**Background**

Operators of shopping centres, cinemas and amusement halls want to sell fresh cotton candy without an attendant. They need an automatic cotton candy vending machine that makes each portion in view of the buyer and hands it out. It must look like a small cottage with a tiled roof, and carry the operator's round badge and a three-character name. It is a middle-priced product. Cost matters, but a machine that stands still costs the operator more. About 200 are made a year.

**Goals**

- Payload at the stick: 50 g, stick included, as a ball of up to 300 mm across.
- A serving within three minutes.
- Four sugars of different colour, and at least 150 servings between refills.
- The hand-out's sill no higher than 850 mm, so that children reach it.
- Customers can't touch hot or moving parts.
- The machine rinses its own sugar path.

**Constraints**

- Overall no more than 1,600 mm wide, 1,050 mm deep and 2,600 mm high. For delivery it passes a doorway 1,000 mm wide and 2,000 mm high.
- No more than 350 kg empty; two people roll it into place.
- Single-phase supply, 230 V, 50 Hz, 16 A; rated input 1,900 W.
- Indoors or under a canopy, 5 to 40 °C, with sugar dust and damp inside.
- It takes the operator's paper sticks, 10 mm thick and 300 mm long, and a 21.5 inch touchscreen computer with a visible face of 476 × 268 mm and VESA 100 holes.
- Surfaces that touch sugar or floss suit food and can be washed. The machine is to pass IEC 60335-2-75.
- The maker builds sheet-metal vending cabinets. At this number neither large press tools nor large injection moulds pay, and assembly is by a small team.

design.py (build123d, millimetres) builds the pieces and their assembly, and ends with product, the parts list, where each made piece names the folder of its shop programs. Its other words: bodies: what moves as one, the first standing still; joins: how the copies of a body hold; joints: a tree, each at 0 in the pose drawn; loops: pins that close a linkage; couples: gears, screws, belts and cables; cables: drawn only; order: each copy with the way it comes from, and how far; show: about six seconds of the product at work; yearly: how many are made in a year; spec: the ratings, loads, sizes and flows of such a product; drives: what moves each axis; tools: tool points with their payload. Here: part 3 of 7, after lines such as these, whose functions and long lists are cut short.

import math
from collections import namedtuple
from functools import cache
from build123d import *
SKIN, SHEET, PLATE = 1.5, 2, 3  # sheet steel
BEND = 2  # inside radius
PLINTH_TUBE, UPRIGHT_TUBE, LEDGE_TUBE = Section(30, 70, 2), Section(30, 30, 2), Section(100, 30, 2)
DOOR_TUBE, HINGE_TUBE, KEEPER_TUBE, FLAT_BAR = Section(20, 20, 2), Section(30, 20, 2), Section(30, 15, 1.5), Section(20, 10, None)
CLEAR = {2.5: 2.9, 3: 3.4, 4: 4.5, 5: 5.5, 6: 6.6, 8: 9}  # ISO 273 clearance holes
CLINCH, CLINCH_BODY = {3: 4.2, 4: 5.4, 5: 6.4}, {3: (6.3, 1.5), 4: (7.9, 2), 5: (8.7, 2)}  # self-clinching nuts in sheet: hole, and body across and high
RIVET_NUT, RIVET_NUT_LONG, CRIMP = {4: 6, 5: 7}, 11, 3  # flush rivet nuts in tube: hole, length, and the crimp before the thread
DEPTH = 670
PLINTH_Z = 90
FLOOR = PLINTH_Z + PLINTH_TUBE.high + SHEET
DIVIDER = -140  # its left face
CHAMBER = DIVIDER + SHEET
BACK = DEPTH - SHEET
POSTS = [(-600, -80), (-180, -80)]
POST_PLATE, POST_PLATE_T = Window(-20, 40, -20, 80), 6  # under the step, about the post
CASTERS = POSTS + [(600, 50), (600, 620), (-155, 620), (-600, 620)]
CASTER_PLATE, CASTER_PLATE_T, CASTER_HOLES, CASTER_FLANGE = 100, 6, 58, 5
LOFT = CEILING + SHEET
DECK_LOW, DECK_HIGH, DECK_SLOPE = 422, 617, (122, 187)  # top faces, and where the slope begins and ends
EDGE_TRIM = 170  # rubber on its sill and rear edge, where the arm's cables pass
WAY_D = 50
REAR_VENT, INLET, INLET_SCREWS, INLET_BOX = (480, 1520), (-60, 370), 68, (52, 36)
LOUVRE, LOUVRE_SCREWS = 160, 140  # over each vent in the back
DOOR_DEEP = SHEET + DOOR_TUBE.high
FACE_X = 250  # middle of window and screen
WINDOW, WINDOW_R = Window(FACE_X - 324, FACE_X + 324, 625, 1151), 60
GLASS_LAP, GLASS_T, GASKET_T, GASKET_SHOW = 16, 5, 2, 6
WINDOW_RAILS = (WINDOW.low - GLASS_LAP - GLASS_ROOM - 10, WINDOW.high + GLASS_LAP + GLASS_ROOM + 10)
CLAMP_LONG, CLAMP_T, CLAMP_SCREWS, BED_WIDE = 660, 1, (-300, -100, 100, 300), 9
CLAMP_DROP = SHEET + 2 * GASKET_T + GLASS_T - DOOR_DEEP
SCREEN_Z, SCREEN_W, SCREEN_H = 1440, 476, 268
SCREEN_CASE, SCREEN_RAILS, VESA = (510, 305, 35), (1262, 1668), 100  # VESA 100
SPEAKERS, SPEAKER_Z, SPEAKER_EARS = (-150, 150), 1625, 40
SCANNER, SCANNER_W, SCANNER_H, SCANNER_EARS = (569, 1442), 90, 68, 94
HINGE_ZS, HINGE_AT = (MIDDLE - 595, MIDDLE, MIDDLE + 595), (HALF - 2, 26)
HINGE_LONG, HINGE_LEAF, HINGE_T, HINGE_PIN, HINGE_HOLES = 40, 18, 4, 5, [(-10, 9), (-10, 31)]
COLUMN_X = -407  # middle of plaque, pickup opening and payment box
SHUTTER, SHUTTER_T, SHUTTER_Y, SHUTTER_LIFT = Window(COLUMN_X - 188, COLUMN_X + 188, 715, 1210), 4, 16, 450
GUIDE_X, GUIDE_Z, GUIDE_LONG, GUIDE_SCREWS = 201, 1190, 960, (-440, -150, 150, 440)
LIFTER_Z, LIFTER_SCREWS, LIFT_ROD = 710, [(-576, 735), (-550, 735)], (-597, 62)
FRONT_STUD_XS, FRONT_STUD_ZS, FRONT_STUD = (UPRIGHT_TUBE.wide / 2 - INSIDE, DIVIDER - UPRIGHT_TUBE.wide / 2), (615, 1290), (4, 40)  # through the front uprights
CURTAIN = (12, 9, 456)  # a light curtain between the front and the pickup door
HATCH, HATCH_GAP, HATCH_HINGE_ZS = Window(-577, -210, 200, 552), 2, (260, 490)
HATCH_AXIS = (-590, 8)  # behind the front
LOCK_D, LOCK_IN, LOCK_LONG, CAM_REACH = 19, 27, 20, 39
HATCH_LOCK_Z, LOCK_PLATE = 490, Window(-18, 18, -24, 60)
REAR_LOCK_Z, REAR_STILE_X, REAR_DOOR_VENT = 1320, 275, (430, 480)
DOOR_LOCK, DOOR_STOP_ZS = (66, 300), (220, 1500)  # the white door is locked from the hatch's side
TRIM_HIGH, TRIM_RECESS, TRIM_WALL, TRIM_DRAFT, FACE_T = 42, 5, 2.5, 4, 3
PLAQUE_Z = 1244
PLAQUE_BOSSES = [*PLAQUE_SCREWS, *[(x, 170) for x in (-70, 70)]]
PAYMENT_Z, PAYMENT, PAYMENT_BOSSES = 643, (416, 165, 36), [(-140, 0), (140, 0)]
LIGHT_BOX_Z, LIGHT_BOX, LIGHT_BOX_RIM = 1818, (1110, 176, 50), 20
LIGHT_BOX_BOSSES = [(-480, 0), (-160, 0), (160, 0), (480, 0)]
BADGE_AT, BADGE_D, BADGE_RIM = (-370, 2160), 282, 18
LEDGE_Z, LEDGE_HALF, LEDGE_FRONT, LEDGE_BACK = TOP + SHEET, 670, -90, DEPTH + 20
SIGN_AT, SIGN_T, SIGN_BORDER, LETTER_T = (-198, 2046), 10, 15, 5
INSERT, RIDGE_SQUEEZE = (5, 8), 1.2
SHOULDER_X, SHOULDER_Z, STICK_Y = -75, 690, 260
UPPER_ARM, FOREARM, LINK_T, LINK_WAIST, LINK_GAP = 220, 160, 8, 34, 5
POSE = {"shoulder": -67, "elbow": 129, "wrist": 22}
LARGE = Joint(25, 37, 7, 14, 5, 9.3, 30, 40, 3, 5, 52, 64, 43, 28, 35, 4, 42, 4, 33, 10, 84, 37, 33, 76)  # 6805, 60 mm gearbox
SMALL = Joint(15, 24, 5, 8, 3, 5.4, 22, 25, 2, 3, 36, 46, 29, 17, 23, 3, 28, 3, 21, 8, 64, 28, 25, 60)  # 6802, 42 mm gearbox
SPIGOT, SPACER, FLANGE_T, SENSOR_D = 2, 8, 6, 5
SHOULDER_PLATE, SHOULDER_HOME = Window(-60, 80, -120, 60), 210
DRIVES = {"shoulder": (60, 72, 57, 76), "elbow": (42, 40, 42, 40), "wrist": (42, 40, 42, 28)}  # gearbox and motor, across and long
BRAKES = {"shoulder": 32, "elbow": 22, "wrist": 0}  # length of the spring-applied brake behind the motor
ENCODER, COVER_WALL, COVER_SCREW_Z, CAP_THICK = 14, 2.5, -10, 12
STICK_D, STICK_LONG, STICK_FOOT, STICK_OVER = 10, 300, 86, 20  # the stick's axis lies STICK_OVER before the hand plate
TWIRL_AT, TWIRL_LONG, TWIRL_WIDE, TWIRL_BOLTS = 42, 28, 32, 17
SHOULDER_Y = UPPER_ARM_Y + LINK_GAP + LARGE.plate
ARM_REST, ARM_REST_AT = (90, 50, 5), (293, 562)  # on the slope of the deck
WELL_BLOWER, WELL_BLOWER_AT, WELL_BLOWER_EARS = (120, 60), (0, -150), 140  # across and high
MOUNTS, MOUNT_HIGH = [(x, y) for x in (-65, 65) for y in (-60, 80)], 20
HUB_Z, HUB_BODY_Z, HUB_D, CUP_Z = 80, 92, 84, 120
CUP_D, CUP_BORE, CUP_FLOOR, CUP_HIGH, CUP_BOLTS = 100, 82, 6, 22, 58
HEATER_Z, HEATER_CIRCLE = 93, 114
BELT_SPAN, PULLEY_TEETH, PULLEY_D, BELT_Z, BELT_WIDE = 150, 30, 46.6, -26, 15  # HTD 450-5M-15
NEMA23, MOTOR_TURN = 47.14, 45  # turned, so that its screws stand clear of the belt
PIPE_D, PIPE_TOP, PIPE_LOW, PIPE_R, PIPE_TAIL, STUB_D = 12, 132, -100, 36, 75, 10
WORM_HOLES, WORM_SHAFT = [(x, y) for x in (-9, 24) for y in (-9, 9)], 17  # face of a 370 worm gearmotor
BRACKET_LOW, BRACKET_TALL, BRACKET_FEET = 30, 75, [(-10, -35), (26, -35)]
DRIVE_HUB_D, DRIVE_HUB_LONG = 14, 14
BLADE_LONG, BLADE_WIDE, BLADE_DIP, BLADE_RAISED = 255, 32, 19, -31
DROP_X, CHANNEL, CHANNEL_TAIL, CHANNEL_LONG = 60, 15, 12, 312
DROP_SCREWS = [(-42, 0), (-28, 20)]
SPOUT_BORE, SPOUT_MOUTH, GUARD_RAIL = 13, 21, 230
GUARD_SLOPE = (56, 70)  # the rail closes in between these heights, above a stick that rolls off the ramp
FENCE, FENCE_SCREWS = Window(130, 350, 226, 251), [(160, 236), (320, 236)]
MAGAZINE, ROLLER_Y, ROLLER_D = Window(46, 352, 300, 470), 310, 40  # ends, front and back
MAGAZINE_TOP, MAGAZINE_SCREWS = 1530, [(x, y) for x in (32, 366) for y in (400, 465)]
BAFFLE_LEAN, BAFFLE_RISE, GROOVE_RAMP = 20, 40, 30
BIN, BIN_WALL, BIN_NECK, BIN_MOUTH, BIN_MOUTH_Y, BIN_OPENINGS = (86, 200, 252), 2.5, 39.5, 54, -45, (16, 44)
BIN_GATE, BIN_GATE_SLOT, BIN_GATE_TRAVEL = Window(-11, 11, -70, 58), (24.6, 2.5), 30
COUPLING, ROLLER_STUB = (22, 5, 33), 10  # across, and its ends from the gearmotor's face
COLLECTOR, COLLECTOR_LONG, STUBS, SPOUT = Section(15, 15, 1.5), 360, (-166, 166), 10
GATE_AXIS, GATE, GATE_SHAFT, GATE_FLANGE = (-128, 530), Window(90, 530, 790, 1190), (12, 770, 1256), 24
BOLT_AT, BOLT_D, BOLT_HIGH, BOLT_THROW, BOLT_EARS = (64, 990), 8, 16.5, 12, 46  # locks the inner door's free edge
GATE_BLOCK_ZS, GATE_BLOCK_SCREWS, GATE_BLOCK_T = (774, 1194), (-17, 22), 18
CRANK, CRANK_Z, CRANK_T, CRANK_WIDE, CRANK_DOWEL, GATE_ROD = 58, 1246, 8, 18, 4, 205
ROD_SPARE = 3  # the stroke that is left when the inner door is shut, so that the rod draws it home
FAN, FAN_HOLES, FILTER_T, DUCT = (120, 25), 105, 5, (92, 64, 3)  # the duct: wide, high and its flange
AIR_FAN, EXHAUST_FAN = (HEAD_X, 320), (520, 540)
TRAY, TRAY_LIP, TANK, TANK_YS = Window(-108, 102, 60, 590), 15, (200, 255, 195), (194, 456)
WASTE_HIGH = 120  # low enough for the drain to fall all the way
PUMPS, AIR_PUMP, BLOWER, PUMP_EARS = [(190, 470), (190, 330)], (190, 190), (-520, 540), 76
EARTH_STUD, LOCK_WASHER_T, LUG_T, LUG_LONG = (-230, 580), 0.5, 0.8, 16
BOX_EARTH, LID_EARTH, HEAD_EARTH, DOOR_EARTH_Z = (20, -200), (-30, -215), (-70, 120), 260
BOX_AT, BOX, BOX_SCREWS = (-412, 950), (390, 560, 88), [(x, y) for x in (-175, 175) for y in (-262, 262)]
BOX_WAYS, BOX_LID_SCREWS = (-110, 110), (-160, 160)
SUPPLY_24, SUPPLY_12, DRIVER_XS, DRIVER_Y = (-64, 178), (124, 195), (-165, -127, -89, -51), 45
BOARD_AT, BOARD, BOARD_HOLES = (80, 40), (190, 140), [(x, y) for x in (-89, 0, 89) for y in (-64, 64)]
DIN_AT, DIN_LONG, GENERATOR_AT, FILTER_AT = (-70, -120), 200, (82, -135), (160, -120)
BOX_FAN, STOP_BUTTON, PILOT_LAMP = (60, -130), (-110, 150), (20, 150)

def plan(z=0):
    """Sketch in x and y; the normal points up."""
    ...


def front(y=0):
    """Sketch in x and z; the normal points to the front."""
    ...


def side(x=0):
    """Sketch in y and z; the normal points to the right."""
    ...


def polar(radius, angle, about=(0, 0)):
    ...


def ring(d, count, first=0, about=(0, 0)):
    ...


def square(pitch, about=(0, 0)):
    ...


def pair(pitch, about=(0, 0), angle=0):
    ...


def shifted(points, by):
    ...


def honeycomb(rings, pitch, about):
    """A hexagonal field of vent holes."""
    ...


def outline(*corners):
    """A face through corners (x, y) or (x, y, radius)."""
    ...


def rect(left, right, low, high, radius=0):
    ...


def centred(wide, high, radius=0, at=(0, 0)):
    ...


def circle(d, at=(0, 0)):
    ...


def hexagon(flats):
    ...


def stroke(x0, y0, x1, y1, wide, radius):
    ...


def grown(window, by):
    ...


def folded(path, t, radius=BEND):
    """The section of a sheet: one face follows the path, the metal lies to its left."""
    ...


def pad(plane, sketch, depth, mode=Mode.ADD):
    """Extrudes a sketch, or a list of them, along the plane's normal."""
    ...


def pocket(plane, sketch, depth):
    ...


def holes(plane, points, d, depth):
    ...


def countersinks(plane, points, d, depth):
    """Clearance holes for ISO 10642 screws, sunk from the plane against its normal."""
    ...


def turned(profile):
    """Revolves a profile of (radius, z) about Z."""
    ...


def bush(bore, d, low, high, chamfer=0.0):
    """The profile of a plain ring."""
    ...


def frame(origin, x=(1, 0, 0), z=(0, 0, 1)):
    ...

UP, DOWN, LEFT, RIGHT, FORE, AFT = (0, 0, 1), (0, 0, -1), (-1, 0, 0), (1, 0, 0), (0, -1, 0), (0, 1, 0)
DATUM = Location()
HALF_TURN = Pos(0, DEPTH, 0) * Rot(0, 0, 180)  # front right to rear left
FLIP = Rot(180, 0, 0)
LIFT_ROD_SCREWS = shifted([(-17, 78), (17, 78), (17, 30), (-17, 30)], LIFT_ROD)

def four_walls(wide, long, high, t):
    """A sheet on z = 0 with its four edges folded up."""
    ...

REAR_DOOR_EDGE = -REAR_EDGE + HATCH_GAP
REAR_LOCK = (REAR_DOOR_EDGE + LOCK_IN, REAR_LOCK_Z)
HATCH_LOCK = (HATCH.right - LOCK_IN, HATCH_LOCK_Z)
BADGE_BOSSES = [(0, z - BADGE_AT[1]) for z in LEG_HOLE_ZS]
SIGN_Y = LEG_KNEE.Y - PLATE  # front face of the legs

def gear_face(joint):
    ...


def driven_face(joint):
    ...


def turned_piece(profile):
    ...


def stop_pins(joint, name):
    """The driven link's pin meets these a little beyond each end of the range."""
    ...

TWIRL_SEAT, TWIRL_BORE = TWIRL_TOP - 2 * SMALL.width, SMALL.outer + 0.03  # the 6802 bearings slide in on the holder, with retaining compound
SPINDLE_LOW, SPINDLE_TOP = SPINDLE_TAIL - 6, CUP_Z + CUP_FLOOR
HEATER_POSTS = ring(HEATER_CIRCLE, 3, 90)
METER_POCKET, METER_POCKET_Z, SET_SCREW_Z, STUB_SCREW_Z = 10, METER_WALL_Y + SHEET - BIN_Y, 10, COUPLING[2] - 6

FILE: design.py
def bin_form(wall=0.0):
    """A slim canister that tapers to its outlet, with a filling neck on top."""
    wide, long, high = BIN
    neck, shoulder, top, r = 34 + 0.4 * wall, 104 + 0.4 * wall, high - 16 - wall, BIN_MOUTH / 2 - wall
    cone = Solid.make_loft([(plan(z) * centred(w - 2 * wall, l - 2 * wall, c - wall)).outer_wire() for z, w, l, c in ((neck, BIN_NECK + 0.4, BIN_NECK + 0.4, BIN_NECK / 2), (shoulder, wide, long, 22))], True)
    body = Solid.extrude(plan(shoulder) * centred(wide - 2 * wall, long - 2 * wall, 22 - wall), (0, 0, top - shoulder))
    body = body.fillet(12 - wall, body.faces().sort_by(Axis.Z)[-1].edges())
    outlet = Plane.XZ * outline((0, wall), (BIN_NECK / 2 - wall, wall, 4 - wall), (BIN_NECK / 2 - wall, neck + 1), (0, neck + 1))
    mouth = Plane.XZ * outline((0, top - 2), (r + 3.5 + wall, top - 2), (r + 3.5 + wall, top), (r, top, 3 + wall), (r, high - wall, 4 - wall), (0, high - wall))
    return cone + [body, Solid.revolve(outlet, 360, Axis.Z), Pos(0, BIN_MOUTH_Y) * Solid.revolve(mouth, 360, Axis.Z)]


GATE_SLOT = (*BIN_GATE_SLOT, BIN_GATE_SLOT[1] / 2, (0, BIN_WALL + BIN_GATE_SLOT[1] / 2))
GATE_STOPS = [(0, -BIN_NECK / 2 - 2.9), (0, BIN_NECK / 2 + 2.9 + BIN_GATE_TRAVEL)]


def make_sugar_bin():
    with BuildPart() as part:
        add(bin_form())
        add(bin_form(BIN_WALL), mode=Mode.SUBTRACT)
        holes(plan(), [(0, 0)], BIN_OPENINGS[0], 5)
        holes(plan(BIN[2]), [(0, BIN_MOUTH_Y)], BIN_OPENINGS[1], -5)
        pocket(front(BIN_NECK), centred(*GATE_SLOT), 2 * BIN_NECK)
    return part.part


def make_bin_gate():
    """Slides on the floor of the bin's neck between two screw heads. Pulled forward it shuts the outlet, and the bin is lifted out to be filled."""
    with BuildPart() as part:
        pad(plan(BIN_WALL), rect(*BIN_GATE, 4), SHEET)
        holes(plan(BIN_WALL), [(0, 0)], BIN_OPENINGS[0], SHEET)
        holes(plan(BIN_WALL), [(0, BIN_GATE.low + 12)], 14, SHEET)  # for a finger
        holes(plan(BIN_WALL), GATE_STOPS, 3, SHEET)
    return part.part


# ================================================================ stick feed, blade and inner door
def motor_bracket(high):
    with BuildPart() as part:
        pad(side(-22), folded([(18, SHEET), (-high, SHEET), (-high, -44)], SHEET), 58)
        holes(plan(), [(0, 0)], 8, SHEET)
        holes(plan(), WORM_HOLES, CLEAR[3], SHEET)
        holes(front(-high), BRACKET_FEET, CLEAR[4], -SHEET)
    return part.part


def make_tall_bracket():
    return motor_bracket(BRACKET_TALL)


def make_low_bracket():
    return motor_bracket(BRACKET_LOW)


DRIVE_HUB_PROFILE = bush(6, DRIVE_HUB_D, 4, 4 + DRIVE_HUB_LONG, 0.3)
HUB_END = 4 + DRIVE_HUB_LONG


def make_drive_hub():
    with BuildPart() as part:
        turned(DRIVE_HUB_PROFILE)
        holes(front(), [(0, SET_SCREW_Z - 1)], 3, -8)
    return part.part


def make_blade():
    """A blunt, coated knife in the stick's plane, which creases the floss into petals."""
    half = BLADE_WIDE / 2
    with BuildPart() as part:
        pad(plan(HUB_END), outline((-12, -12, 10), (BLADE_LONG, -half, half - 2), (BLADE_LONG, half, half - 2), (-12, 12, 10)), SKIN)
    return part.part


def make_stick_channel():
    """Along X from its pivot, open to +Z. Lowered again, its tail covers the spout, and the arm presses the stick home against it."""
    half = CHANNEL / 2
    with BuildPart() as part:
        pad(side(-CHANNEL_TAIL), centred(CHANNEL, CHANNEL) - rect(SKIN - half, half - SKIN, SKIN - half, half), CHANNEL_LONG)
    return part.part


def make_stick_guide():
    """Its arc keeps the stick in the rising channel until it stands over the funnelled spout, and its rail keeps it from toppling out."""
    arc, (low, high) = 15.5, GUARD_SLOPE
    with BuildPart() as part:
        pad(front(9.5), outline((-22, 0), (14, 0), (14, BRACKET_LOW - arc), (-arc, BRACKET_LOW - arc, arc), (-arc, BRACKET_LOW + 7), (-22, BRACKET_LOW + 7)), 19)
        pad(plan(), outline((-50, -9.5, 5), (0, -9.5), (0, 9.5), (-20, 9.5), (-20, 28, 5), (-50, 28, 5)), 4)
        pad(plan(), circle(18), -42)
        pad(plan(), circle(SPOUT_MOUTH + 3), BRACKET_LOW - arc)
        pad(front(7), outline((-22, BRACKET_LOW), (-arc, BRACKET_LOW), (-arc, low), (-9, high), (-9, GUARD_RAIL), (-15, GUARD_RAIL), (-22, high)), 14)
        holes(plan(BRACKET_LOW), [(0, 0)], SPOUT_BORE, -BRACKET_LOW - 42)
        revolve(Plane.XZ * outline((0, 2), (SPOUT_BORE / 2, 2), (SPOUT_MOUTH / 2, 20), (0, 20)), Axis.Z, mode=Mode.SUBTRACT)
        holes(side(-12), [(0, -16)], 5, 24)  # the light sensor looks in here
        holes(plan(), DROP_SCREWS, CLEAR[4], 4)
    return part.part


ROLLER_Z = LOFT + BRACKET_TALL
ROLLER_LONG = MAGAZINE.right - MAGAZINE.left + 8
STICK_ROLLER_PROFILE = [(3, 4), (11, 4), (11, 16), (ROLLER_D / 2, 16), (ROLLER_D / 2, 15 + ROLLER_LONG), (ROLLER_D / 2 - 1, 16 + ROLLER_LONG), (0, 16 + ROLLER_LONG), (0, 21), (3, 21)]
GROOVE = (-5.5, 5.5, 18, 14 + ROLLER_LONG, 3.5)
RAMP_TIP, RAMP_ENDS = (-4, ROLLER_D / 2 - 4.4), (GROOVE[2] + 8, GROOVE[3] - 8)  # the point of the cone that ramps the groove's trailing edge


def make_stick_roller():
    """The groove's trailing edge is ramped, and lifts the next stick instead of wedging it."""
    (x, y), reach = RAMP_TIP, 8
    rim = y + reach * math.tan(math.radians(GROOVE_RAMP))
    with BuildPart() as part:
        turned(STICK_ROLLER_PROFILE)
        pocket(front(ROLLER_D / 2), rect(*GROOVE), STICK_D + 0.5)
        pocket(plan(RAMP_ENDS[0]), outline((x, y), (x + reach, rim), (x - reach, rim)), RAMP_ENDS[1] - RAMP_ENDS[0])
        add([Solid.make_cone(0, reach, rim - y, Plane((x, y, z), z_dir=AFT)) for z in RAMP_ENDS], mode=Mode.SUBTRACT)
        holes(front(), [(0, SET_SCREW_Z)], 4, -12)
    return part.part


def make_magazine_base():
    with BuildPart() as part:
        pad(plan(LOFT), rect(MAGAZINE.left - 22, MAGAZINE.right + 22, ROLLER_Y + 30, MAGAZINE.high + 8, 5), SHEET)
        holes(plan(LOFT), MAGAZINE_SCREWS, CLEAR[4], SHEET)
    return part.part


BAFFLE_Y = MAGAZINE.low - 2 - BAFFLE_RISE * math.tan(math.radians(BAFFLE_LEAN))


def make_magazine_end():
    near, far = BAFFLE_Y - 6, MAGAZINE.high + 6
    with BuildPart() as part:
        pad(side(), outline((ROLLER_Y + 34, LOFT + SHEET), (far, LOFT + SHEET), (far, MAGAZINE_TOP, 4), (near, MAGAZINE_TOP, 4), (near, ROLLER_Z + 40), (STICK_Y + 10, ROLLER_Z + 10),
                            (STICK_Y + 10, ROLLER_Z - 44, 3), (ROLLER_Y + 34, ROLLER_Z - 44)), SHEET)
        holes(side(), [(ROLLER_Y, ROLLER_Z)], ROLLER_D + 0.8, SHEET)
    return part.part


def magazine_wall(path):
    with BuildPart() as part:
        pad(side(MAGAZINE.left), folded(path, SKIN), MAGAZINE.right - MAGAZINE.left)
    return part.part


def make_magazine_back():
    return magazine_wall([(ROLLER_Y + 21, ROLLER_Z + 6), (MAGAZINE.high, ROLLER_Z + 104), (MAGAZINE.high, MAGAZINE_TOP)])


def make_magazine_baffle():
    """Its toe sweeps all but one stick off the roller; it leans forward, so that the others ride up it."""
    return magazine_wall([(MAGAZINE.low - 14, ROLLER_Z + 10), (MAGAZINE.low - 2, ROLLER_Z + 21), (BAFFLE_Y, ROLLER_Z + 21 + BAFFLE_RISE), (BAFFLE_Y, MAGAZINE_TOP)])


def make_stick_ramp():
    return magazine_wall([(STICK_Y + 9, ROLLER_Z - 37), (ROLLER_Y, ROLLER_Z - 24)])


def make_stick_fence():
    """Stops the stick as it comes off the ramp, so that it drops into the channel."""
    left, right, near, far = FENCE
    with BuildPart() as part:
        pad(side(left), folded([(near, LOFT), (far, LOFT), (far, ROLLER_Z - 10)], SKIN), right - left)
        holes(plan(LOFT), FENCE_SCREWS, CLEAR[4], SKIN)
    return part.part


GATE_X, GATE_OFF = GATE_AXIS[0] - GATE_SHAFT[0] / 2, GATE_AXIS[0] - CHAMBER


def make_inner_door():
    """Flanged on three edges; the bolt goes through a slot in the free one, also when the leaf lies hard on the divider."""
    near, far, low, high = GATE
    face, back = GATE_X - SKIN, SKIN + BEND
    gap, eye = face - CHAMBER, BOLT_D + 2
    with BuildPart() as part:
        pad(side(face), rect(near + back, far + 4, low + back, high - back), SKIN)
        pad(front(far - 35), folded([(face + GATE_FLANGE, high), (face, high), (face, low), (face + GATE_FLANGE, low)], SKIN), far - 35 - near - back - 1)
        pad(plan(low + back + 1), folded([(face, near + 20), (face, near), (face + GATE_FLANGE, near)], SKIN), high - low - 2 * back - 2)
        pocket(front(near), centred(eye + gap, eye, eye / 2, (CHAMBER + BOLT_HIGH + gap / 2, BOLT_AT[1])), -SKIN)
    return part.part


def make_door_shaft():
    with BuildPart() as part:
        pad(plan(GATE_SHAFT[1]), circle(GATE_SHAFT[0]), GATE_SHAFT[2] - GATE_SHAFT[1])
        holes(front(CRANK_WIDE / 2), [(0, CRANK_Z + CRANK_T / 2)], CRANK_DOWEL, CRANK_WIDE)
    return part.part


def make_door_bearing():
    with BuildPart() as part:
        pad(plan(), rect(-GATE_OFF, GATE_OFF, GATE_BLOCK_SCREWS[0] - 7, GATE_BLOCK_SCREWS[1] + 7), GATE_BLOCK_T)
        holes(plan(), [(0, 0)], GATE_SHAFT[0] + 0.2, GATE_BLOCK_T)
        holes(side(GATE_OFF), [(y, GATE_BLOCK_T / 2) for y in GATE_BLOCK_SCREWS], CLEAR[4], -2 * GATE_OFF)
    return part.part


def make_door_crank():
    half = CRANK_WIDE / 2
    with BuildPart() as part:
        pad(plan(), rect(-half, CRANK + half, -half, half, half), CRANK_T)
        holes(plan(), [(0, 0)], GATE_SHAFT[0] + 0.02, CRANK_T)
        holes(plan(), [(CRANK, 0)], 6, CRANK_T)
        holes(front(half), [(0, CRANK_T / 2)], CRANK_DOWEL, CRANK_WIDE)
    return part.part


ANCHOR_HIGH = CRANK_Z + CRANK_T - LOFT


def make_rod_anchor():
    with BuildPart() as part:
        pad(plan(), circle(20), ANCHOR_HIGH)
        holes(plan(), [(0, 0)], 6, ANCHOR_HIGH)
    return part.part


# ================================================================ electrical box
# Drawn from the outside of its back, with z toward the rear door.
UNIT_EARS = {"24 V": (SUPPLY_24, 220, 0), "12 V": (SUPPLY_12, 116, 0), "generator": (GENERATOR_AT, 132, 270), "filter": (FILTER_AT, 82, 90), "rail": (DIN_AT, DIN_LONG - 20, 0),
             **{f"driver {k}": ((x, DRIVER_Y), 132, 90) for k, x in enumerate(DRIVER_XS, 1)}}
UNIT_SIZES = {"24 V": (208, 81, 31), "12 V": (99, 97, 30), "generator": (120, 80, 30), **{f"driver {k}": (118, 30, 70) for k in (1, 2, 3)}, "driver 4": (118, 30, 56)}
UNIT_SCREWS = {name: pair(pitch, at, angle) for name, (at, pitch, angle) in UNIT_EARS.items()}
BOX_WAY_Z, BOX_LID_SCREW_Z = 40, BOX[2] - 9
BREAKER_X = DIN_AT[0] - 55


def make_electrical_box():
    wide, long, high = BOX
    with BuildPart() as part:
        four_walls(wide, long, high, SHEET)
        holes(plan(), BOX_SCREWS, CLEAR[4], SHEET)
        holes(plan(), sum(UNIT_SCREWS.values(), [BOX_EARTH]), CLINCH[4], SHEET)
        holes(plan(), shifted(BOARD_HOLES, BOARD_AT), 4.2, SHEET)
        holes(front(long / 2), [(x, BOX_WAY_Z) for x in BOX_WAYS], WAY_D, long)
        holes(front(long / 2), [(x, BOX_LID_SCREW_Z) for x in BOX_LID_SCREWS], CLINCH[4], long)
    return part.part


def make_box_lid():
    wide, long, high = BOX
    y, top = long / 2 + SHEET, high + SHEET + BEND
    with BuildPart() as part:
        pad(side(-wide / 2), folded([(y, high - 18), (y, top), (-y, top), (-y, high - 18)], SHEET), wide)
        pocket(plan(top), centred(44, 52, 2, (BREAKER_X, DIN_AT[1])), -SHEET)
        holes(plan(top), honeycomb(4, 11, BOX_FAN), 8, -SHEET)
        holes(plan(top), square(FAN_HOLES, BOX_FAN) + [LID_EARTH], CLINCH[4], -SHEET)
        holes(plan(top), [STOP_BUTTON, PILOT_LAMP], 22.5, -SHEET)  # IEC 60947-5-1
        holes(front(y), [(x, BOX_LID_SCREW_Z) for x in BOX_LID_SCREWS], CLEAR[4], 2 * y)
    return part.part


# The board's plugs, in five rows
PLUG_ROWS = {
    55: ["shoulder", "elbow", "wrist", "head", "touchscreen", "humidity", "drop sensor", "exhaust fan"],
    41: ["24 V", "inner door", "stick lift", "blade", "stick roller", "box fan", "air fan", "heater"],
    -41: ["twirl", "pickup door", "sugar roller 1", "sugar roller 2", "sugar roller 3", "sugar roller 4", "rinse pump", "steam pump"],
    -55: ["shoulder home", "elbow home", "wrist home", "clip sensor", "head sensor", "blower", "air pump", "well blower"],
    -14: ["12 V", "door bolt", None, None, None, None, "curtain sender", "curtain receiver"],
}
PLUGS = {name: (-73.5 + 21 * k, y) for y, names in PLUG_ROWS.items() for k, name in enumerate(names) if name}


def make_motion_board():
    with BuildPart() as part:
        pad(plan(), centred(*BOARD), 1.6)
        holes(plan(), BOARD_HOLES, 3.2, 1.6)
    return part.part


# ================================================================ bought pieces
@cache
def make_screw(standard, d, long):
    """The head bears on z = 0; countersunk and set screws begin there."""
    with BuildPart() as part:
        if standard == "ISO10642":
            turned([(0, -long), (d / 2, -long), (d / 2, -0.62 * d), (1.12 * d, 0), (0, 0)])
        else:
            pad(plan(), circle(d), -long)
        top = {"ISO4762": d, "ISO7380": 0.55 * d, "ISO4017": {4: 2.8, 6: 4}.get(d), "TAPPING": 0.83 * d}.get(standard, 0)
        if standard == "ISO4762":
            pad(plan(), circle({2.5: 4.5, 3: 5.5, 4: 7, 5: 8.5, 6: 10, 8: 13}[d]), top)
        if standard in ("ISO7380", "TAPPING"):
            turned([(0, 0), (0.95 * d, 0), (0.95 * d, 0.15 * top), (0.8 * d, 0.7 * top, d / 2), (0.42 * d, top), (0, top)])
        if standard == "ISO4017":
            pad(plan(), hexagon({4: 7, 6: 10}[d]), top)
        else:
            pocket(plan(top), hexagon(d * (0.5 if standard == "ISO4026" else 0.62)), -0.4 * d)
    return part.part


def make_ring(bore, d, long):
    """A bearing ring, seal, standoff, pin or magnet, standing on z = 0."""
    return turned_piece(bush(bore, d, 0, long))


def make_nut(bore, flats, high):
    with BuildPart() as part:
        pad(plan(), hexagon(flats) - circle(bore), high)
    return part.part


@cache
def make_fixed_nut(family, d):
    """A clinch nut stands on the sheet's far face; a rivet nut or insert hangs from the near face."""
    if family == "Insert":
        return turned_piece(bush(d, INSERT[0], -INSERT[1], 0))
    if family == "Clinch nut":
        wide, high = CLINCH_BODY[d]
        return turned_piece([(d / 2, -0.9), (CLINCH[d] / 2, -0.9), (CLINCH[d] / 2, 0), (wide / 2, 0), (wide / 2, high), (d / 2, high)])
    return turned_piece([(d / 2, -RIVET_NUT_LONG), (RIVET_NUT[d] / 2, -RIVET_NUT_LONG), (RIVET_NUT[d] / 2, 0), (d / 2 + 0.2, 0), (d / 2 + 0.2, -CRIMP), (d / 2, -CRIMP)])


def make_shoulder_screw():
    with BuildPart() as part:
        turned([(0, -11), (3, -11), (3, 0), (3.98, 0), (3.98, 10), (6.5, 10), (6.5, 15.5), (0, 15.5)])
        pocket(plan(15.5), hexagon(4), -3)
    return part.part


CASTER_TOP = PLINTH_Z - CASTER_PLATE_T


def make_caster():
    """The cast body of a levelling caster; the wheel trails behind the foot."""
    with BuildPart() as part:
        pad(plan(CASTER_TOP), centred(73, 73, 6), -CASTER_FLANGE)
        holes(plan(CASTER_TOP), square(CASTER_HOLES), 7, -CASTER_FLANGE)
        pad(plan(CASTER_TOP - CASTER_FLANGE), circle(60), -18)
        loft([plan(62) * centred(62, 64, 28), plan(40) * rect(-40, 40, -36, 58, 26), plan(14) * rect(-46, 46, -40, 66, 28)], ruled=True)
        pocket(plan(), rect(-14, 14, 14, 70), 54)
        pocket(plan(36), rect(-22, 22, -45, 12), 15)
        holes(plan(), [(0, -10)], 47, 26)
        holes(plan(), [(0, -10)], 12, 60)
        holes(side(-50), [(42, 27)], 8, 100)
    return part.part


def make_caster_wheel():
    with BuildPart() as part:
        pad(side(-12.5), circle(50, (42, 27)), 25)
        pad(side(-30), circle(8, (42, 27)), 60)
    return part.part


def make_caster_foot():
    return turned_piece([(0, 0), (22, 0), (22, 12), (14, 20), (6, 20), (6, 37), (0, 37)])


def make_caster_thumbwheel():
    with BuildPart() as part:
        pad(plan(37), circle(42), 13)
        holes(plan(37), ring(44, 12), 6, 13)
        pad(plan(50), circle(12), 10)
    return part.part


def hinge_leaf(bore, deep):
    """About its pin, as it lies on the door."""
    with BuildPart() as part:
        pad(plan(0.05), rect(-HINGE_LEAF, 0, -HINGE_T, 0) + circle(2 * HINGE_T - 0.2), HINGE_LONG)
        holes(plan(), [(0, 0)], bore, deep)
        countersinks(Plane.ZX, [(z, x) for x, z in HINGE_HOLES], 4, HINGE_T)
    return part.part


def make_hinge_leaf():
    return hinge_leaf(HINGE_PIN, HINGE_LONG + 1)


def make_frame_leaf():
    """Turned over, it carries the door's leaf. Its hole is blind, so that the pin can't be driven out."""
    return hinge_leaf(HINGE_PIN + 0.06, 32)


def make_hinge_pin():
    """Headless, and driven in flush."""
    return turned_piece([(0, -30), (HINGE_PIN / 2 - 0.5, -30), (HINGE_PIN / 2, -29), (HINGE_PIN / 2, HINGE_LONG), (0, HINGE_LONG)])


HATCH_BACK = SHEET - HATCH_AXIS[1]


def make_hatch_lug():
    """The fixed half of a concealed hinge, about its pin."""
    with BuildPart() as part:
        pad(plan(-16), rect(-24, -7, HATCH_BACK, HATCH_BACK + 2), 32)
        for z in (-16, 10.1):
            pad(plan(z), outline((-24, HATCH_BACK), (5, HATCH_BACK), (5, 5, 5), (-8, 5, 5)), 5.9)
        pad(plan(-16), circle(4), 32)
    return part.part

def make_hatch_neck():
    """Its gooseneck swings out round the edge of the opening."""
    with BuildPart() as part:
        pad(plan(-10), [circle(10), rect(-2, 2, 0, 21), (circle(46) - circle(38)) & rect(-2, 30, HATCH_BACK, 30), rect(20, 46, HATCH_BACK, HATCH_BACK + 3)], 20)
        holes(plan(-10), [(0, 0)], 4.06, 20)
    return part.part


# A lock is drawn from under its head, with z toward the key and the cam toward +x.
def make_lock_barrel():
    with BuildPart() as part:
        turned([(0, 0), (11.5, 0), (11.5, 2), (9, 4), (0, 4)])
        pad(plan(), circle(LOCK_D) & centred(16, 30), 0.2 - LOCK_LONG)
        holes(plan(4), [(0, 0)], 12, -LOCK_LONG - 4)
        pocket(plan(-12), circle(15) & outline((0, -1), (9, -1), (9, 9), (-1, 9), (-1, 0)), 3)  # a quarter turn
    return part.part


def make_lock_plug():
    with BuildPart() as part:
        pad(plan(4), circle(11.94), -LOCK_LONG - 4)
        pad(plan(-11.95), rect(0, 7.2, -1, 1), 2.9)
        pad(plan(-LOCK_LONG), centred(7, 7, 0.5), 0.2 - SHEET)
        pocket(plan(4), centred(1.6, 8), -8)
        holes(plan(-LOCK_LONG - SHEET), [(0, 0)], 4, 7)
    return part.part


def make_window_glass():
    with BuildPart() as part:
        pad(front(SHEET + GASKET_T), rect(*grown(WINDOW, GLASS_LAP), 10), -GLASS_T)
    return part.part


def make_touchscreen():
    wide, high, deep = SCREEN_CASE
    with BuildPart() as part:
        pad(plan(), centred(SCREEN_W - 1, SCREEN_H - 1, 2), -SHEET)
        pad(plan(-SHEET), centred(wide, high, 4), -deep)
        holes(plan(-SHEET - deep), square(VESA), 4, 8)
    return part.part


def eared(wide, long, high, pitch, radius=3, thick=4, d=4, z=0):
    """A case on z = 0 with two screw ears along x."""
    pad(plan(), centred(wide, long, radius), high)
    pad(plan(z), centred(pitch + 3 * d, min(long, 5 * d), 2), thick)
    holes(plan(z), pair(pitch), CLEAR[d], thick)


def make_scanner():
    with BuildPart() as part:
        eared(SCANNER_H + 8, SCANNER_W + 4, 18, SCANNER_EARS, thick=2, d=3, z=6)
        pad(plan(), centred(SCANNER_H - 1, SCANNER_W - 1, 3), -SHEET)
    return part.part


def make_speaker():
    reach = SCREEN_RAILS[1] - SPEAKER_Z
    with BuildPart() as part:
        pad(plan(), centred(64, 58, 6), DOOR_TUBE.high + 2)
        pad(plan(DOOR_TUBE.high), rect(-28, 28, 0, reach + 8, 3), 2)
        holes(plan(), [(0, 0)], 44, 3)
        holes(plan(DOOR_TUBE.high), pair(SPEAKER_EARS, (0, reach)), CLEAR[4], 2)
    return part.part


def make_gearbox(name, joint):
    d, long = DRIVES[name][:2]
    with BuildPart() as part:
        pad(plan(), circle(d), -long)
        pad(plan(), circle(joint.pilot), joint.pilot_high)
        holes(plan(joint.pilot_high), [(0, 0)], joint.output + 0.04, -12)
        holes(plan(), ring(joint.bolt_circle, 4, 45), joint.bolt, -2.6 * joint.bolt)
    return part.part


def make_stepper(name):
    _, gearbox, wide, long = DRIVES[name]
    with BuildPart() as part:
        pad(plan(-gearbox), centred(wide, wide) & Rot(0, 0, 45) * centred(1.27 * wide, 1.27 * wide), -long)
        pad(plan(-gearbox - long), centred(wide - 4, wide - 4, 8), -BRAKES[name] - ENCODER)
    return part.part


def make_gearbox_output(joint):
    tip = joint.pilot_high + joint.reach
    with BuildPart() as part:
        pad(plan(tip), circle(joint.output - 0.02), -joint.reach - 12)
        pad(plan(tip - 2), rect(0, joint.keyway - 0.2, 0.01 - joint.key / 2, joint.key / 2 - 0.01), 6 - joint.reach)
        holes(plan(tip), [(0, 0)], joint.bolt, -12)
    return part.part


def make_sleeve(joint):
    """A spacer between the gearbox's shaft and the link."""
    return turned_piece(bush(joint.bolt + 0.3, 2 * joint.bolt, joint.pilot_high + joint.reach, joint.plate + 1 + FLANGE_T - gear_face(joint)))


def make_d_shaft(d, long, buried=8):
    """A gearmotor's output, with its flat toward +y."""
    with BuildPart() as part:
        pad(plan(-buried), circle(d - 0.02), long + buried)
        pocket(plan(3.5), rect(-d, d, d / 2 - 0.5, d), long)
    return part.part


def make_twirl_motor():
    with BuildPart() as part:
        pad(plan(), circle(25), -21)
        pad(plan(-21), circle(24.4), -31)
        pad(plan(), circle(7), 2.5)
        holes(plan(2.5), [(0, 0)], 4.04, -10.5)
        holes(plan(), pair(TWIRL_BOLTS), 2.5, -5)
    return part.part


def make_worm_gearmotor():
    with BuildPart() as part:
        pad(plan(), rect(-15, 31, -16, 16, 3), -25)
        pad(side(31), circle(24.4, (3, -12.5)), 40)
        pad(plan(-25), circle(20), -4)  # angle sensor on the output shaft
        holes(plan(), [(0, 0)], 6.04, -8)
        holes(plan(), WORM_HOLES, 3, -6)
    return part.part


def make_head_motor():
    with BuildPart() as part:
        pad(plan(), centred(57, 57, 5), 10)
        pad(plan(10), circle(57), 85)
        pad(plan(), circle(38.1), -1.6)
        holes(plan(-1.6), [(0, 0)], 8.04, 21.6)
        holes(plan(), square(NEMA23), 4, 10)
    return part.part


def make_head_rotor():
    with BuildPart() as part:
        pad(plan(20), circle(7.98), SPINDLE_LOW - 20)
        pocket(plan(-10), rect(3.5, 5, -4, 4), SPINDLE_LOW)
    return part.part


PULLEY_SCREW_Z = SPINDLE_LOW + 5


def make_pulley(bore, hub, nose):
    low, high = BELT_Z - 1, BELT_Z + BELT_WIDE + 1
    with BuildPart() as part:
        pad(plan(low), circle(PULLEY_D) - [circle(3.2, p) for p in ring(PULLEY_D - 1, PULLEY_TEETH)], high - low)
        pad(plan(low), circle(54), -1.5)
        pad(plan(high), circle(54), 1.5)
        pad(plan(SPINDLE_LOW), circle(hub), low - SPINDLE_LOW)
        if nose:
            pad(plan(high), circle(26), -high)
        holes(plan(), [(0, 0)], bore, SPINDLE_LOW)
        holes(side(), [(0, PULLEY_SCREW_Z)], 4, hub)
    return part.part


def make_belt():
    r = PULLEY_D / 2
    with BuildPart() as part:
        pad(plan(BELT_Z), rect(-r - 2, r + 2, -r - 2, BELT_SPAN + r + 2, r + 2) - rect(-r, r, -r, BELT_SPAN + r, r), BELT_WIDE)
    return part.part


def make_induction_coil():
    """Potted litz wire on three mica tabs. It stands still round the hub, and stays in the well's cool air."""
    with BuildPart() as part:
        pad(plan(HEATER_Z), circle(CUP_D), CUP_Z - HEATER_Z - 2)
        pad(plan(HEATER_Z), [stroke(0, 0, *polar(HEATER_CIRCLE / 2 + 7, a), 20, 4) for a in (90, 210, 330)], 2)
        holes(plan(HEATER_Z), [(0, 0)], HUB_D + 3, 30)
        holes(plan(HEATER_Z), HEATER_POSTS, CLEAR[4], 2)
    return part.part


def make_rubber_mount():
    with BuildPart() as part:
        turned([(0, -12), (2.5, -12), (2.5, 0), (10, 0), (10, 2), (8.5, MOUNT_HIGH / 2), (10, MOUNT_HIGH - 2), (10, MOUNT_HIGH), (2.5, MOUNT_HIGH), (2.5, MOUNT_HIGH - 7), (0, MOUNT_HIGH - 7)])
    return part.part


def make_nozzle():
    with BuildPart() as part:
        turned([(1.5, -20), (3, -20), (3, -12), (4, -12), (4, 0), (3, 0), (3, CUP_Z - 6), (5, CUP_Z - 6), (5, CUP_Z + 2), (2, CUP_Z + 8), (0, CUP_Z + 8), (0, CUP_Z + 4), (1.5, CUP_Z + 4)])
        holes(side(), [(0, CUP_Z + 2)], 1.2, 6)  # sprays outward, over the gutter, at the inner sleeve
        pad(plan(), hexagon(12) - circle(3), 5)
    return part.part


def make_pyrometer():
    """On a stem; it looks sideways at the cup's anodised wall."""
    eye = CUP_Z + CUP_HIGH / 2 - 2
    with BuildPart() as part:
        turned([(0, -12), (4, -12), (4, eye - 8), (5.5, eye - 8), (5.5, eye + 5, 2), (0, eye + 5)])
        pad(plan(), hexagon(12), 5)
        holes(side(-6), [(0, eye)], 5, 3)
    return part.part


def make_well_blower():
    """Draws from above, and blows toward +y."""
    (d, high), mouth = WELL_BLOWER, -WELL_BLOWER_AT[1] - 62
    with BuildPart() as part:
        eared(d, d, high, WELL_BLOWER_EARS, radius=d / 2)
        pad(plan(), rect(-30, 30, 0, mouth), high)
        pocket(plan(2), circle(d - 4) + rect(-28, 28, 0, mouth + 1), high - 4)
        holes(plan(high), [(0, 0)], 76, -2)
        pad(plan(2), [circle(40), *[stroke(*polar(18, a), *polar(48, a + 30), 1.5, 0) for a in range(0, 360, 30)]], high - 10)
    return part.part


def make_coupling():
    d, low, high = COUPLING
    with BuildPart() as part:
        pad(plan(low), circle(d), high - low)
        holes(plan(low), [(0, 0)], 6, WORM_SHAFT + 1 - low)
        holes(plan(high), [(0, 0)], ROLLER_STUB, WORM_SHAFT + 3 - high)
        holes(front(), [(0, SET_SCREW_Z), (0, STUB_SCREW_Z)], 4, -d)
    return part.part


def make_collector_plug():
    """Pulled out, it lets a brush through the collecting box."""
    inside = COLLECTOR.wide - 2 * COLLECTOR.wall
    with BuildPart() as part:
        pad(plan(), centred(COLLECTOR.wide - 1, COLLECTOR.high - 1, 2), 4)
        pad(plan(), centred(inside, inside, COLLECTOR.wall / 2), -10)
    return part.part


def make_bolt_case():
    """On the divider; its bolt comes out toward -y."""
    with BuildPart() as part:
        eared(30, 44, 28, BOLT_EARS)
        holes(front(-2), [(0, BOLT_HIGH)], 12.1, -4 - BOLT_THROW)
        holes(front(-2), [(0, BOLT_HIGH)], BOLT_D + 0.06, 20)
    return part.part


def make_door_bolt():
    with BuildPart() as part:
        pad(front(-2), circle(12, (0, BOLT_HIGH)), -4)
        pad(front(-2), circle(BOLT_D, (0, BOLT_HIGH)), 20 + BOLT_THROW)
    return part.part


def make_edge_trim():
    """Along X, over a sheet's edge at z = 0."""
    half = SHEET / 2
    with BuildPart() as part:
        pad(side(-EDGE_TRIM / 2), outline((-half - 1.5, -8), (-half, -8), (-half, 0), (half, 0), (half, -8), (half + 1.5, -8), (half + 1.5, 3, 2), (-half - 1.5, 3, 2)), EDGE_TRIM)
    return part.part


def make_light_curtain():
    wide, thick, long = CURTAIN
    with BuildPart() as part:
        pad(plan(), centred(wide, long, 1), thick)
    return part.part


def make_hatch_switch():
    """Stuck on beside the opening; if it comes off, it leaves its magnet and cuts the power too."""
    with BuildPart() as part:
        pad(plan(), centred(14, 28, 1), 13)
    return part.part


def make_front_stud():
    """Its head is pressed in flush with the face."""
    d, long = FRONT_STUD
    return turned_piece([(0, 0), (d / 2, 0), (d / 2, long - 0.5), (d / 2 - 0.5, long), (0, long)])


def make_funnel():
    return turned_piece([(4.2, -45), (5, -45), (5, -20), (35, 20), (35, 26), (34.2, 26), (34.2, 20.3), (4.2, -19.7)])


def make_bin_cap():
    r = BIN_MOUTH / 2 + 0.6
    return turned_piece([(r, -12), (r + 3, -12), (r + 3, 2.5, 2), (0, 2.5), (0, 0), (r, 0)])


LIFT_PISTON, LIFT_TUBE = 40, LIFTER_Z - FLOOR - 18


def make_lift_case():
    with BuildPart() as part:
        pad(plan(), rect(-24, 24, -22, 86, 5), 4)
        pad(plan(), rect(-12, 12, -12, 72, 10), 36)
        pad(plan(), circle(36), LIFT_TUBE)
        pad(plan(4), circle(36, (0, 54)), 110)
        holes(plan(LIFT_PISTON), [(0, 0)], 28, SHUTTER_LIFT + 12)
        holes(plan(LIFT_TUBE), [(0, 0)], 16.1, -40)
        holes(plan(), shifted(LIFT_ROD_SCREWS, (-LIFT_ROD[0], -LIFT_ROD[1])), CLEAR[4], 4)
    return part.part


def make_lift_rod():
    top = LIFTER_Z - FLOOR
    return turned_piece([(0, LIFT_PISTON), (13.95, LIFT_PISTON), (13.95, LIFT_PISTON + 12), (8, LIFT_PISTON + 12), (8, top), (3, top), (3, top - 14), (0, top - 14)])


GATE_STROKE = CRANK * math.sqrt(2)


def make_push_case():
    """Along Y from its eye."""
    with BuildPart() as part:
        pad(plan(-4.8), rect(-9, 9, -9, 20, 8), 9.6)
        pad(front(14), circle(26), -160)
        pad(front(14), rect(-13, 41, -13, 13, 12), -24)
        pad(front(38), circle(24, (28, 0)), -56)
        holes(front(60), [(0, 0)], 18, -ROD_SPARE - GATE_STROKE - 10)
        holes(front(174), [(0, 0)], 9.6, 25)
        holes(plan(-5), [(0, 0)], 8.04, 10)
    return part.part


def make_push_rod():
    with BuildPart() as part:
        pad(front(60), circle(17.9), -10)
        pad(front(70), circle(9.5), 74 - GATE_ROD)
        pad(plan(-4.8), circle(18, (0, GATE_ROD)), 9.6)
        holes(plan(-5), [(0, GATE_ROD)], 8.04, 10)
    return part.part


def make_fan():
    wide, high = FAN
    with BuildPart() as part:
        pad(plan(), centred(wide, wide, 7) - circle(wide - 4), high)
        pad(plan(), circle(42), high - 2)
        pad(plan(), [stroke(*polar(wide / 2, a), *polar(-wide / 2, a), 5, 0) for a in (45, 135)], 3)
        add([Rot(0, 0, 360 * k / 7) * Pos(0, 0, 13) * Rot(32, 0, 0) * Solid.extrude(outline((18, -8), (54, -15, 4), (54, 15, 8), (18, 8)), (0, 0, 1.5)) for k in range(7)])
        holes(plan(), square(FAN_HOLES), CLEAR[4], high)
    return part.part


def make_fan_filter():
    """A frame with a washable mat that slides out sideways; the mat isn't drawn"""
    with BuildPart() as part:
        pad(plan(), centred(FAN[0], FAN[0], 7) - circle(FAN[0] - 6), FILTER_T)
        pad(plan(), [stroke(*polar(FAN[0] / 2 - 1, a), *polar(1 - FAN[0] / 2, a), 3, 0) for a in (0, 90)], 1.5)
        holes(plan(), square(FAN_HOLES), CLEAR[4], FILTER_T)
    return part.part


def make_exhaust_duct():
    """Takes the chamber's damp air from the fan to the back wall, past the loft."""
    (wide, high, flange), end = DUCT, BACK - EXHAUST_FAN[1]
    with BuildPart() as part:
        pad(plan(), centred(FAN[0], FAN[0], 7), flange)
        pad(side(-wide / 2), outline((-58, 0), (end, 0), (end, high), (-58, high, 40)), wide)
        pocket(side(2 - wide / 2), outline((-56, 0), (56, 0), (56, 2), (end, 2), (end, high - 2), (-56, high - 2, 38)), wide - 4)
        holes(plan(), square(FAN_HOLES), CLEAR[4], flange)
    return part.part


def make_louvre():
    """Six blades that open downward, over a filter mat."""
    half = LOUVRE_SCREWS / 2 - 7
    with BuildPart() as part:
        pad(plan(), centred(LOUVRE, LOUVRE, 6), 4)
        for y in range(-60, 60, 21):
            pad(side(-half), outline((y - 2, 4), (y + 19, 4), (y - 2, 16)), 2 * half)
            pocket(side(2 - half), outline((y - 2, 4), (y, 4), (y, 0), (y + 15, 0), (y + 15, 4), (y - 2, 13.7)), 2 * half - 4)
        holes(plan(), square(LOUVRE_SCREWS), CLEAR[4], 4)
    return part.part


def can(high):
    wide, long, _ = TANK
    with BuildPart() as part:
        pad(plan(), centred(wide, long, 25), high)
        fillet(part.faces().sort_by(Axis.Z)[-1].edges(), 18)
        pad(plan(2), centred(wide - 4, long - 4, 23), high - 18, Mode.SUBTRACT)
        pad(plan(high), circle(56, (50, 0)), 16)
        holes(plan(high + 16), [(50, 0)], 20, -40)
    return part.part


def make_tank():
    return can(TANK[2])


def make_waste_can():
    return can(WASTE_HIGH)


def make_pump(d, long):
    """A diaphragm pump: motor, head and two hose barbs, on a foot with two ears."""
    with BuildPart() as part:
        eared(30, 40, 12, PUMP_EARS)
        pad(front(-long / 2), circle(d, (0, d / 2 + 8)), 24 - long)
        pad(front(long / 2 - 24), centred(d + 4, d + 4, 6, (0, d / 2 + 8)), -24)
        pad(front(long / 2), [circle(6, (x, d / 2 + 8)) for x in (-10, 10)], -14)
    return part.part


def make_blower():
    with BuildPart() as part:
        eared(40, 40, 40, PUMP_EARS)
        pad(front(-18), circle(70, (0, 50)), -36)
        pad(front(18), circle(38, (0, 50)), -40)
        pad(front(-18), circle(STUB_D, (-22, 68)), 26)
    return part.part


def make_case(wide, long, high, pitch, d=4, thick=4):
    """A sensor, switch, lamp or filter in a plain case."""
    with BuildPart() as part:
        eared(wide, long, high, pitch, thick=thick, d=d)
    return part.part


def terminal_xs(wide):
    return range(-7 * (wide // 20), 7 * (wide // 20) + 1, 14)


def make_terminal_unit(name):
    """A supply, driver or generator, with a row of screw terminals along one edge."""
    (wide, long, high), pitch = UNIT_SIZES[name], UNIT_EARS[name][1]
    with BuildPart() as part:
        eared(wide, long, high, pitch, radius=1)
        pocket(plan(high), rect(-wide / 2 + 6, wide / 2 - 6, -long / 2, -long / 2 + 12), -10)
        pad(plan(high - 10), [circle(6, (x, -long / 2 + 6)) for x in terminal_xs(wide)], 3)
    return part.part


def make_din_rail():
    with BuildPart() as part:
        pad(side(-DIN_LONG / 2), outline((-13.5, 0), (13.5, 0), (13.5, 6.5), (17.5, 6.5), (17.5, 7.5), (12.5, 7.5), (12.5, 1), (-12.5, 1), (-12.5, 7.5), (-17.5, 7.5), (-17.5, 6.5), (-13.5, 6.5)), DIN_LONG)
        holes(plan(), pair(DIN_LONG - 20), CLEAR[4], 1)
    return part.part


def make_din_device(wide, long, high, lever):
    """Clips on the EN 60715 rail."""
    body = [(-long / 2, 3), (-17, 3), (-17, 6.5), (-17.5, 6.5), (-17.5, 7.5), (17.5, 7.5), (17.5, 6.5), (17, 6.5), (17, 3), (long / 2, 3), (long / 2, high - 20), (22, high - 20), (22, high),
            (-22, high), (-22, high - 20), (-long / 2, high - 20)]
    with BuildPart() as part:
        pad(side(-wide / 2), outline(*body), wide)
        if lever:
            pad(plan(high), centred(wide - 6, 8, 2), 9)
    return part.part


def make_panel_device(head, high, deep):
    """A 22 mm button or lamp, its body behind z = 0."""
    return turned_piece([(0, -deep), (11, -deep), (11, 0), (14.5, 0), (14.5, 4), (9, 4), (9, high - 8), (head / 2, high - 8), (head / 2, high, 5), (0, high)])


def make_inlet():
    """IEC 60309; its terminals lie in a closed box behind the flange."""
    d, deep = INLET_BOX
    with BuildPart() as part:
        pad(plan(), centred(INLET_SCREWS + 12, d + 10, 8), 3)
        pad(plan(), circle(d), -deep)
        pad(plan(3), circle(d - 2) - circle(44), 37)
        pad(plan(3), [circle(5, p) for p in ring(17.5, 3, 270)], 28)
        holes(plan(), pair(INLET_SCREWS), CLEAR[3], 3)
    return part.part


def make_grommet():
    r = WAY_D / 2
    return turned_piece([(r - 3, -1.5), (r + 1, -1.5), (r + 1, 0), (r, 0), (r, SHEET), (r + 3, SHEET), (r + 3, SHEET + 2), (r - 3, SHEET + 2)])


def make_small_grommet(d, t):
    r = d / 2
    return turned_piece([(r - 1.5, -1.5), (r + 1.5, -1.5), (r + 1.5, 0), (r, 0), (r, t), (r + 2, t), (r + 2, t + 2), (r - 1.5, t + 2)])


def make_lug(t):
    """The eye at the end of an earth lead or a wire stay."""
    with BuildPart() as part:
        pad(plan(), circle(8) + rect(0, 8, -2, 2), t)
        pad(side(7), circle(4.5, (0, 2.25 + t / 2)), LUG_LONG - 7)
        holes(plan(), [(0, 0)], 4.3, t)
    return part.part


def make_led_strip(long):
    with BuildPart() as part:
        pad(plan(), centred(long, 10), 3)
    return part.part


# ================================================================ places
PLINTH_MID = PLINTH_Z + PLINTH_TUBE.high / 2
PLINTH_IN, UPRIGHT_IN = PLINTH_TUBE.wide / 2, UPRIGHT_TUBE.wide / 2
STILE_Y = SHEET + DOOR_TUBE.high / 2
BOTH_WAYS = [DATUM, HALF_TURN]
CASTER_PLACES = [Pos(x, y) * Rot(0, 0, 180 * (y > DEPTH / 2)) for x, y in CASTERS]
HINGES = [turn * Pos(*HINGE_AT, z) for turn in BOTH_WAYS for z in HINGE_ZS]
FRAME_LEAVES, HATCH_HINGES = [hinge * FLIP for hinge in HINGES], [Pos(*HATCH_AXIS, z) for z in HATCH_HINGE_ZS]
POST_PLATES = [Pos(*at, FLOOR - SHEET - POST_PLATE_T / 2) * Rot(0, turn, 0) for at, turn in zip(POSTS, (0, 180))]
DECK_RISE = Vector(DECK_SLOPE[1] - DECK_SLOPE[0], 0, DECK_HIGH - DECK_LOW)
ARM_REST_PLACE = frame((DECK_SLOPE[0] + (ARM_REST_AT[1] - DECK_LOW) * DECK_RISE.X / DECK_RISE.Z, *ARM_REST_AT), DECK_RISE, (-DECK_RISE.Z, 0, DECK_RISE.X))
LOCKS = {"door lock": frame((DIVIDER, *DOOR_LOCK), FORE, LEFT), "rear lock": HALF_TURN * frame((REAR_LOCK[0], -SHEET, REAR_LOCK[1]), LEFT, FORE),
         "hatch lock": frame((HATCH_LOCK[0], -SHEET, HATCH_LOCK[1]), RIGHT, FORE)}
KEEPERS = [*[frame((CHAMBER + KEEPER_TUBE.high / 2, DOOR_DEEP + KEEPER_TUBE.wide / 2, z), UP, RIGHT) for z in DOOR_STOP_ZS],
           HALF_TURN * frame((REAR_DOOR_EDGE - 5, SHEET + KEEPER_TUBE.high / 2, REAR_LOCK_Z), UP, AFT), frame((HATCH.right + 5, SHEET + KEEPER_TUBE.high / 2, HATCH_LOCK_Z), UP, AFT)]
CLAMPS = [frame((FACE_X, DOOR_DEEP, z), way, AFT) for z, way in zip(WINDOW_RAILS, (LEFT, RIGHT))]
GLASS_BEDS = [Pos(FACE_X, SHEET + 0.5 + BED_WIDE / 2, WINDOW_RAILS[0] + DOOR_TUBE.wide / 2), *[clamp * Pos(0, 21, CLAMP_DROP - GASKET_T) for clamp in CLAMPS]]
SCANNER_PLACE = frame((SCANNER[0], SHEET, SCANNER[1]), UP, AFT)
GUIDES = [frame((COLUMN_X + way * GUIDE_X, SHUTTER_Y + SHUTTER_T / 2, GUIDE_Z), (0, 0, -way), AFT) for way in (-1, 1)]
PLAQUE_PLACE, PAYMENT_PLACE = frame((COLUMN_X, 0, PLAQUE_Z), RIGHT, FORE), frame((COLUMN_X, 0, PAYMENT_Z), RIGHT, FORE)
LIGHT_BOX_PLACE, BADGE_PLACE = frame((0, 0, LIGHT_BOX_Z), RIGHT, FORE), frame((BADGE_AT[0], SIGN_Y - FACE_T, BADGE_AT[1]), RIGHT, FORE)
SIGN_PLACE = frame((SIGN_AT[0], SIGN_Y, SIGN_AT[1]), RIGHT, FORE)
ON_TRIM = Pos(0, 0, TRIM_HIGH - TRIM_RECESS)
BOSSES = [place * Pos(*p) for place, points in ((PLAQUE_PLACE, PLAQUE_BOSSES), (PAYMENT_PLACE, PAYMENT_BOSSES), (LIGHT_BOX_PLACE, LIGHT_BOX_BOSSES), (BADGE_PLACE, BADGE_BOSSES)) for p in points]
LEDGE_MID = LEDGE_Z + LEDGE_TUBE.high / 2

SHOULDER = frame((SHOULDER_X, SHOULDER_Y, SHOULDER_Z), RIGHT, FORE)
UPPER_LINK = SHOULDER * Pos(0, 0, driven_face(LARGE)) * Rot(0, 0, POSE["shoulder"])
ELBOW = UPPER_LINK * Pos(UPPER_ARM, 0)
LOWER_LINK = ELBOW * Pos(0, 0, driven_face(SMALL)) * Rot(0, 0, POSE["elbow"])
WRIST = LOWER_LINK * Pos(FOREARM, 0)
HAND = WRIST * Pos(0, 0, driven_face(SMALL)) * Rot(0, 0, POSE["wrist"])
TWIRL = HAND * frame((0, 0, LINK_T + STICK_OVER), UP, RIGHT)
TWIRL_MOTOR = TWIRL * Pos(0, 0, TWIRL_AT)
ARM = {"shoulder": (LARGE, SHOULDER, UPPER_LINK), "elbow": (SMALL, ELBOW, LOWER_LINK), "wrist": (SMALL, WRIST, HAND)}
SHAFTS = {name: place * Rot(0, 0, POSE[name]) for name, (_, place, _) in ARM.items()}
GEARS = {name: place * Pos(0, 0, gear_face(joint)) for name, (joint, place, _) in ARM.items()}
SPACERS = {name: place * Pos(0, 0, SPIGOT - joint.width - SPACER) for name, (joint, place, _) in ARM.items()}
BEARINGS = {name: [SPACERS[name] * Pos(0, 0, z) for z in (-joint.width, SPACER)] for name, (joint, _, _) in ARM.items()}
SMALL_BEARINGS = BEARINGS["elbow"] + BEARINGS["wrist"] + [TWIRL * Pos(0, 0, TWIRL_SEAT + z) for z in (0, SMALL.width)]
PIN_LONG = LINK_T + LINK_GAP - 1
STOP_PINS = [place for name, (joint, carrier, link) in ARM.items()
             for place in (*[carrier * Pos(*p, joint.plate - LINK_T) for p in stop_pins(joint, name)], link * Pos(joint.stop, 0, LINK_T - PIN_LONG))]
HOME_SENSORS = [carrier * Pos(*polar(joint.sensor, SHOULDER_HOME if joint is LARGE else 180), joint.plate - 17) for joint, carrier, _ in ARM.values()]
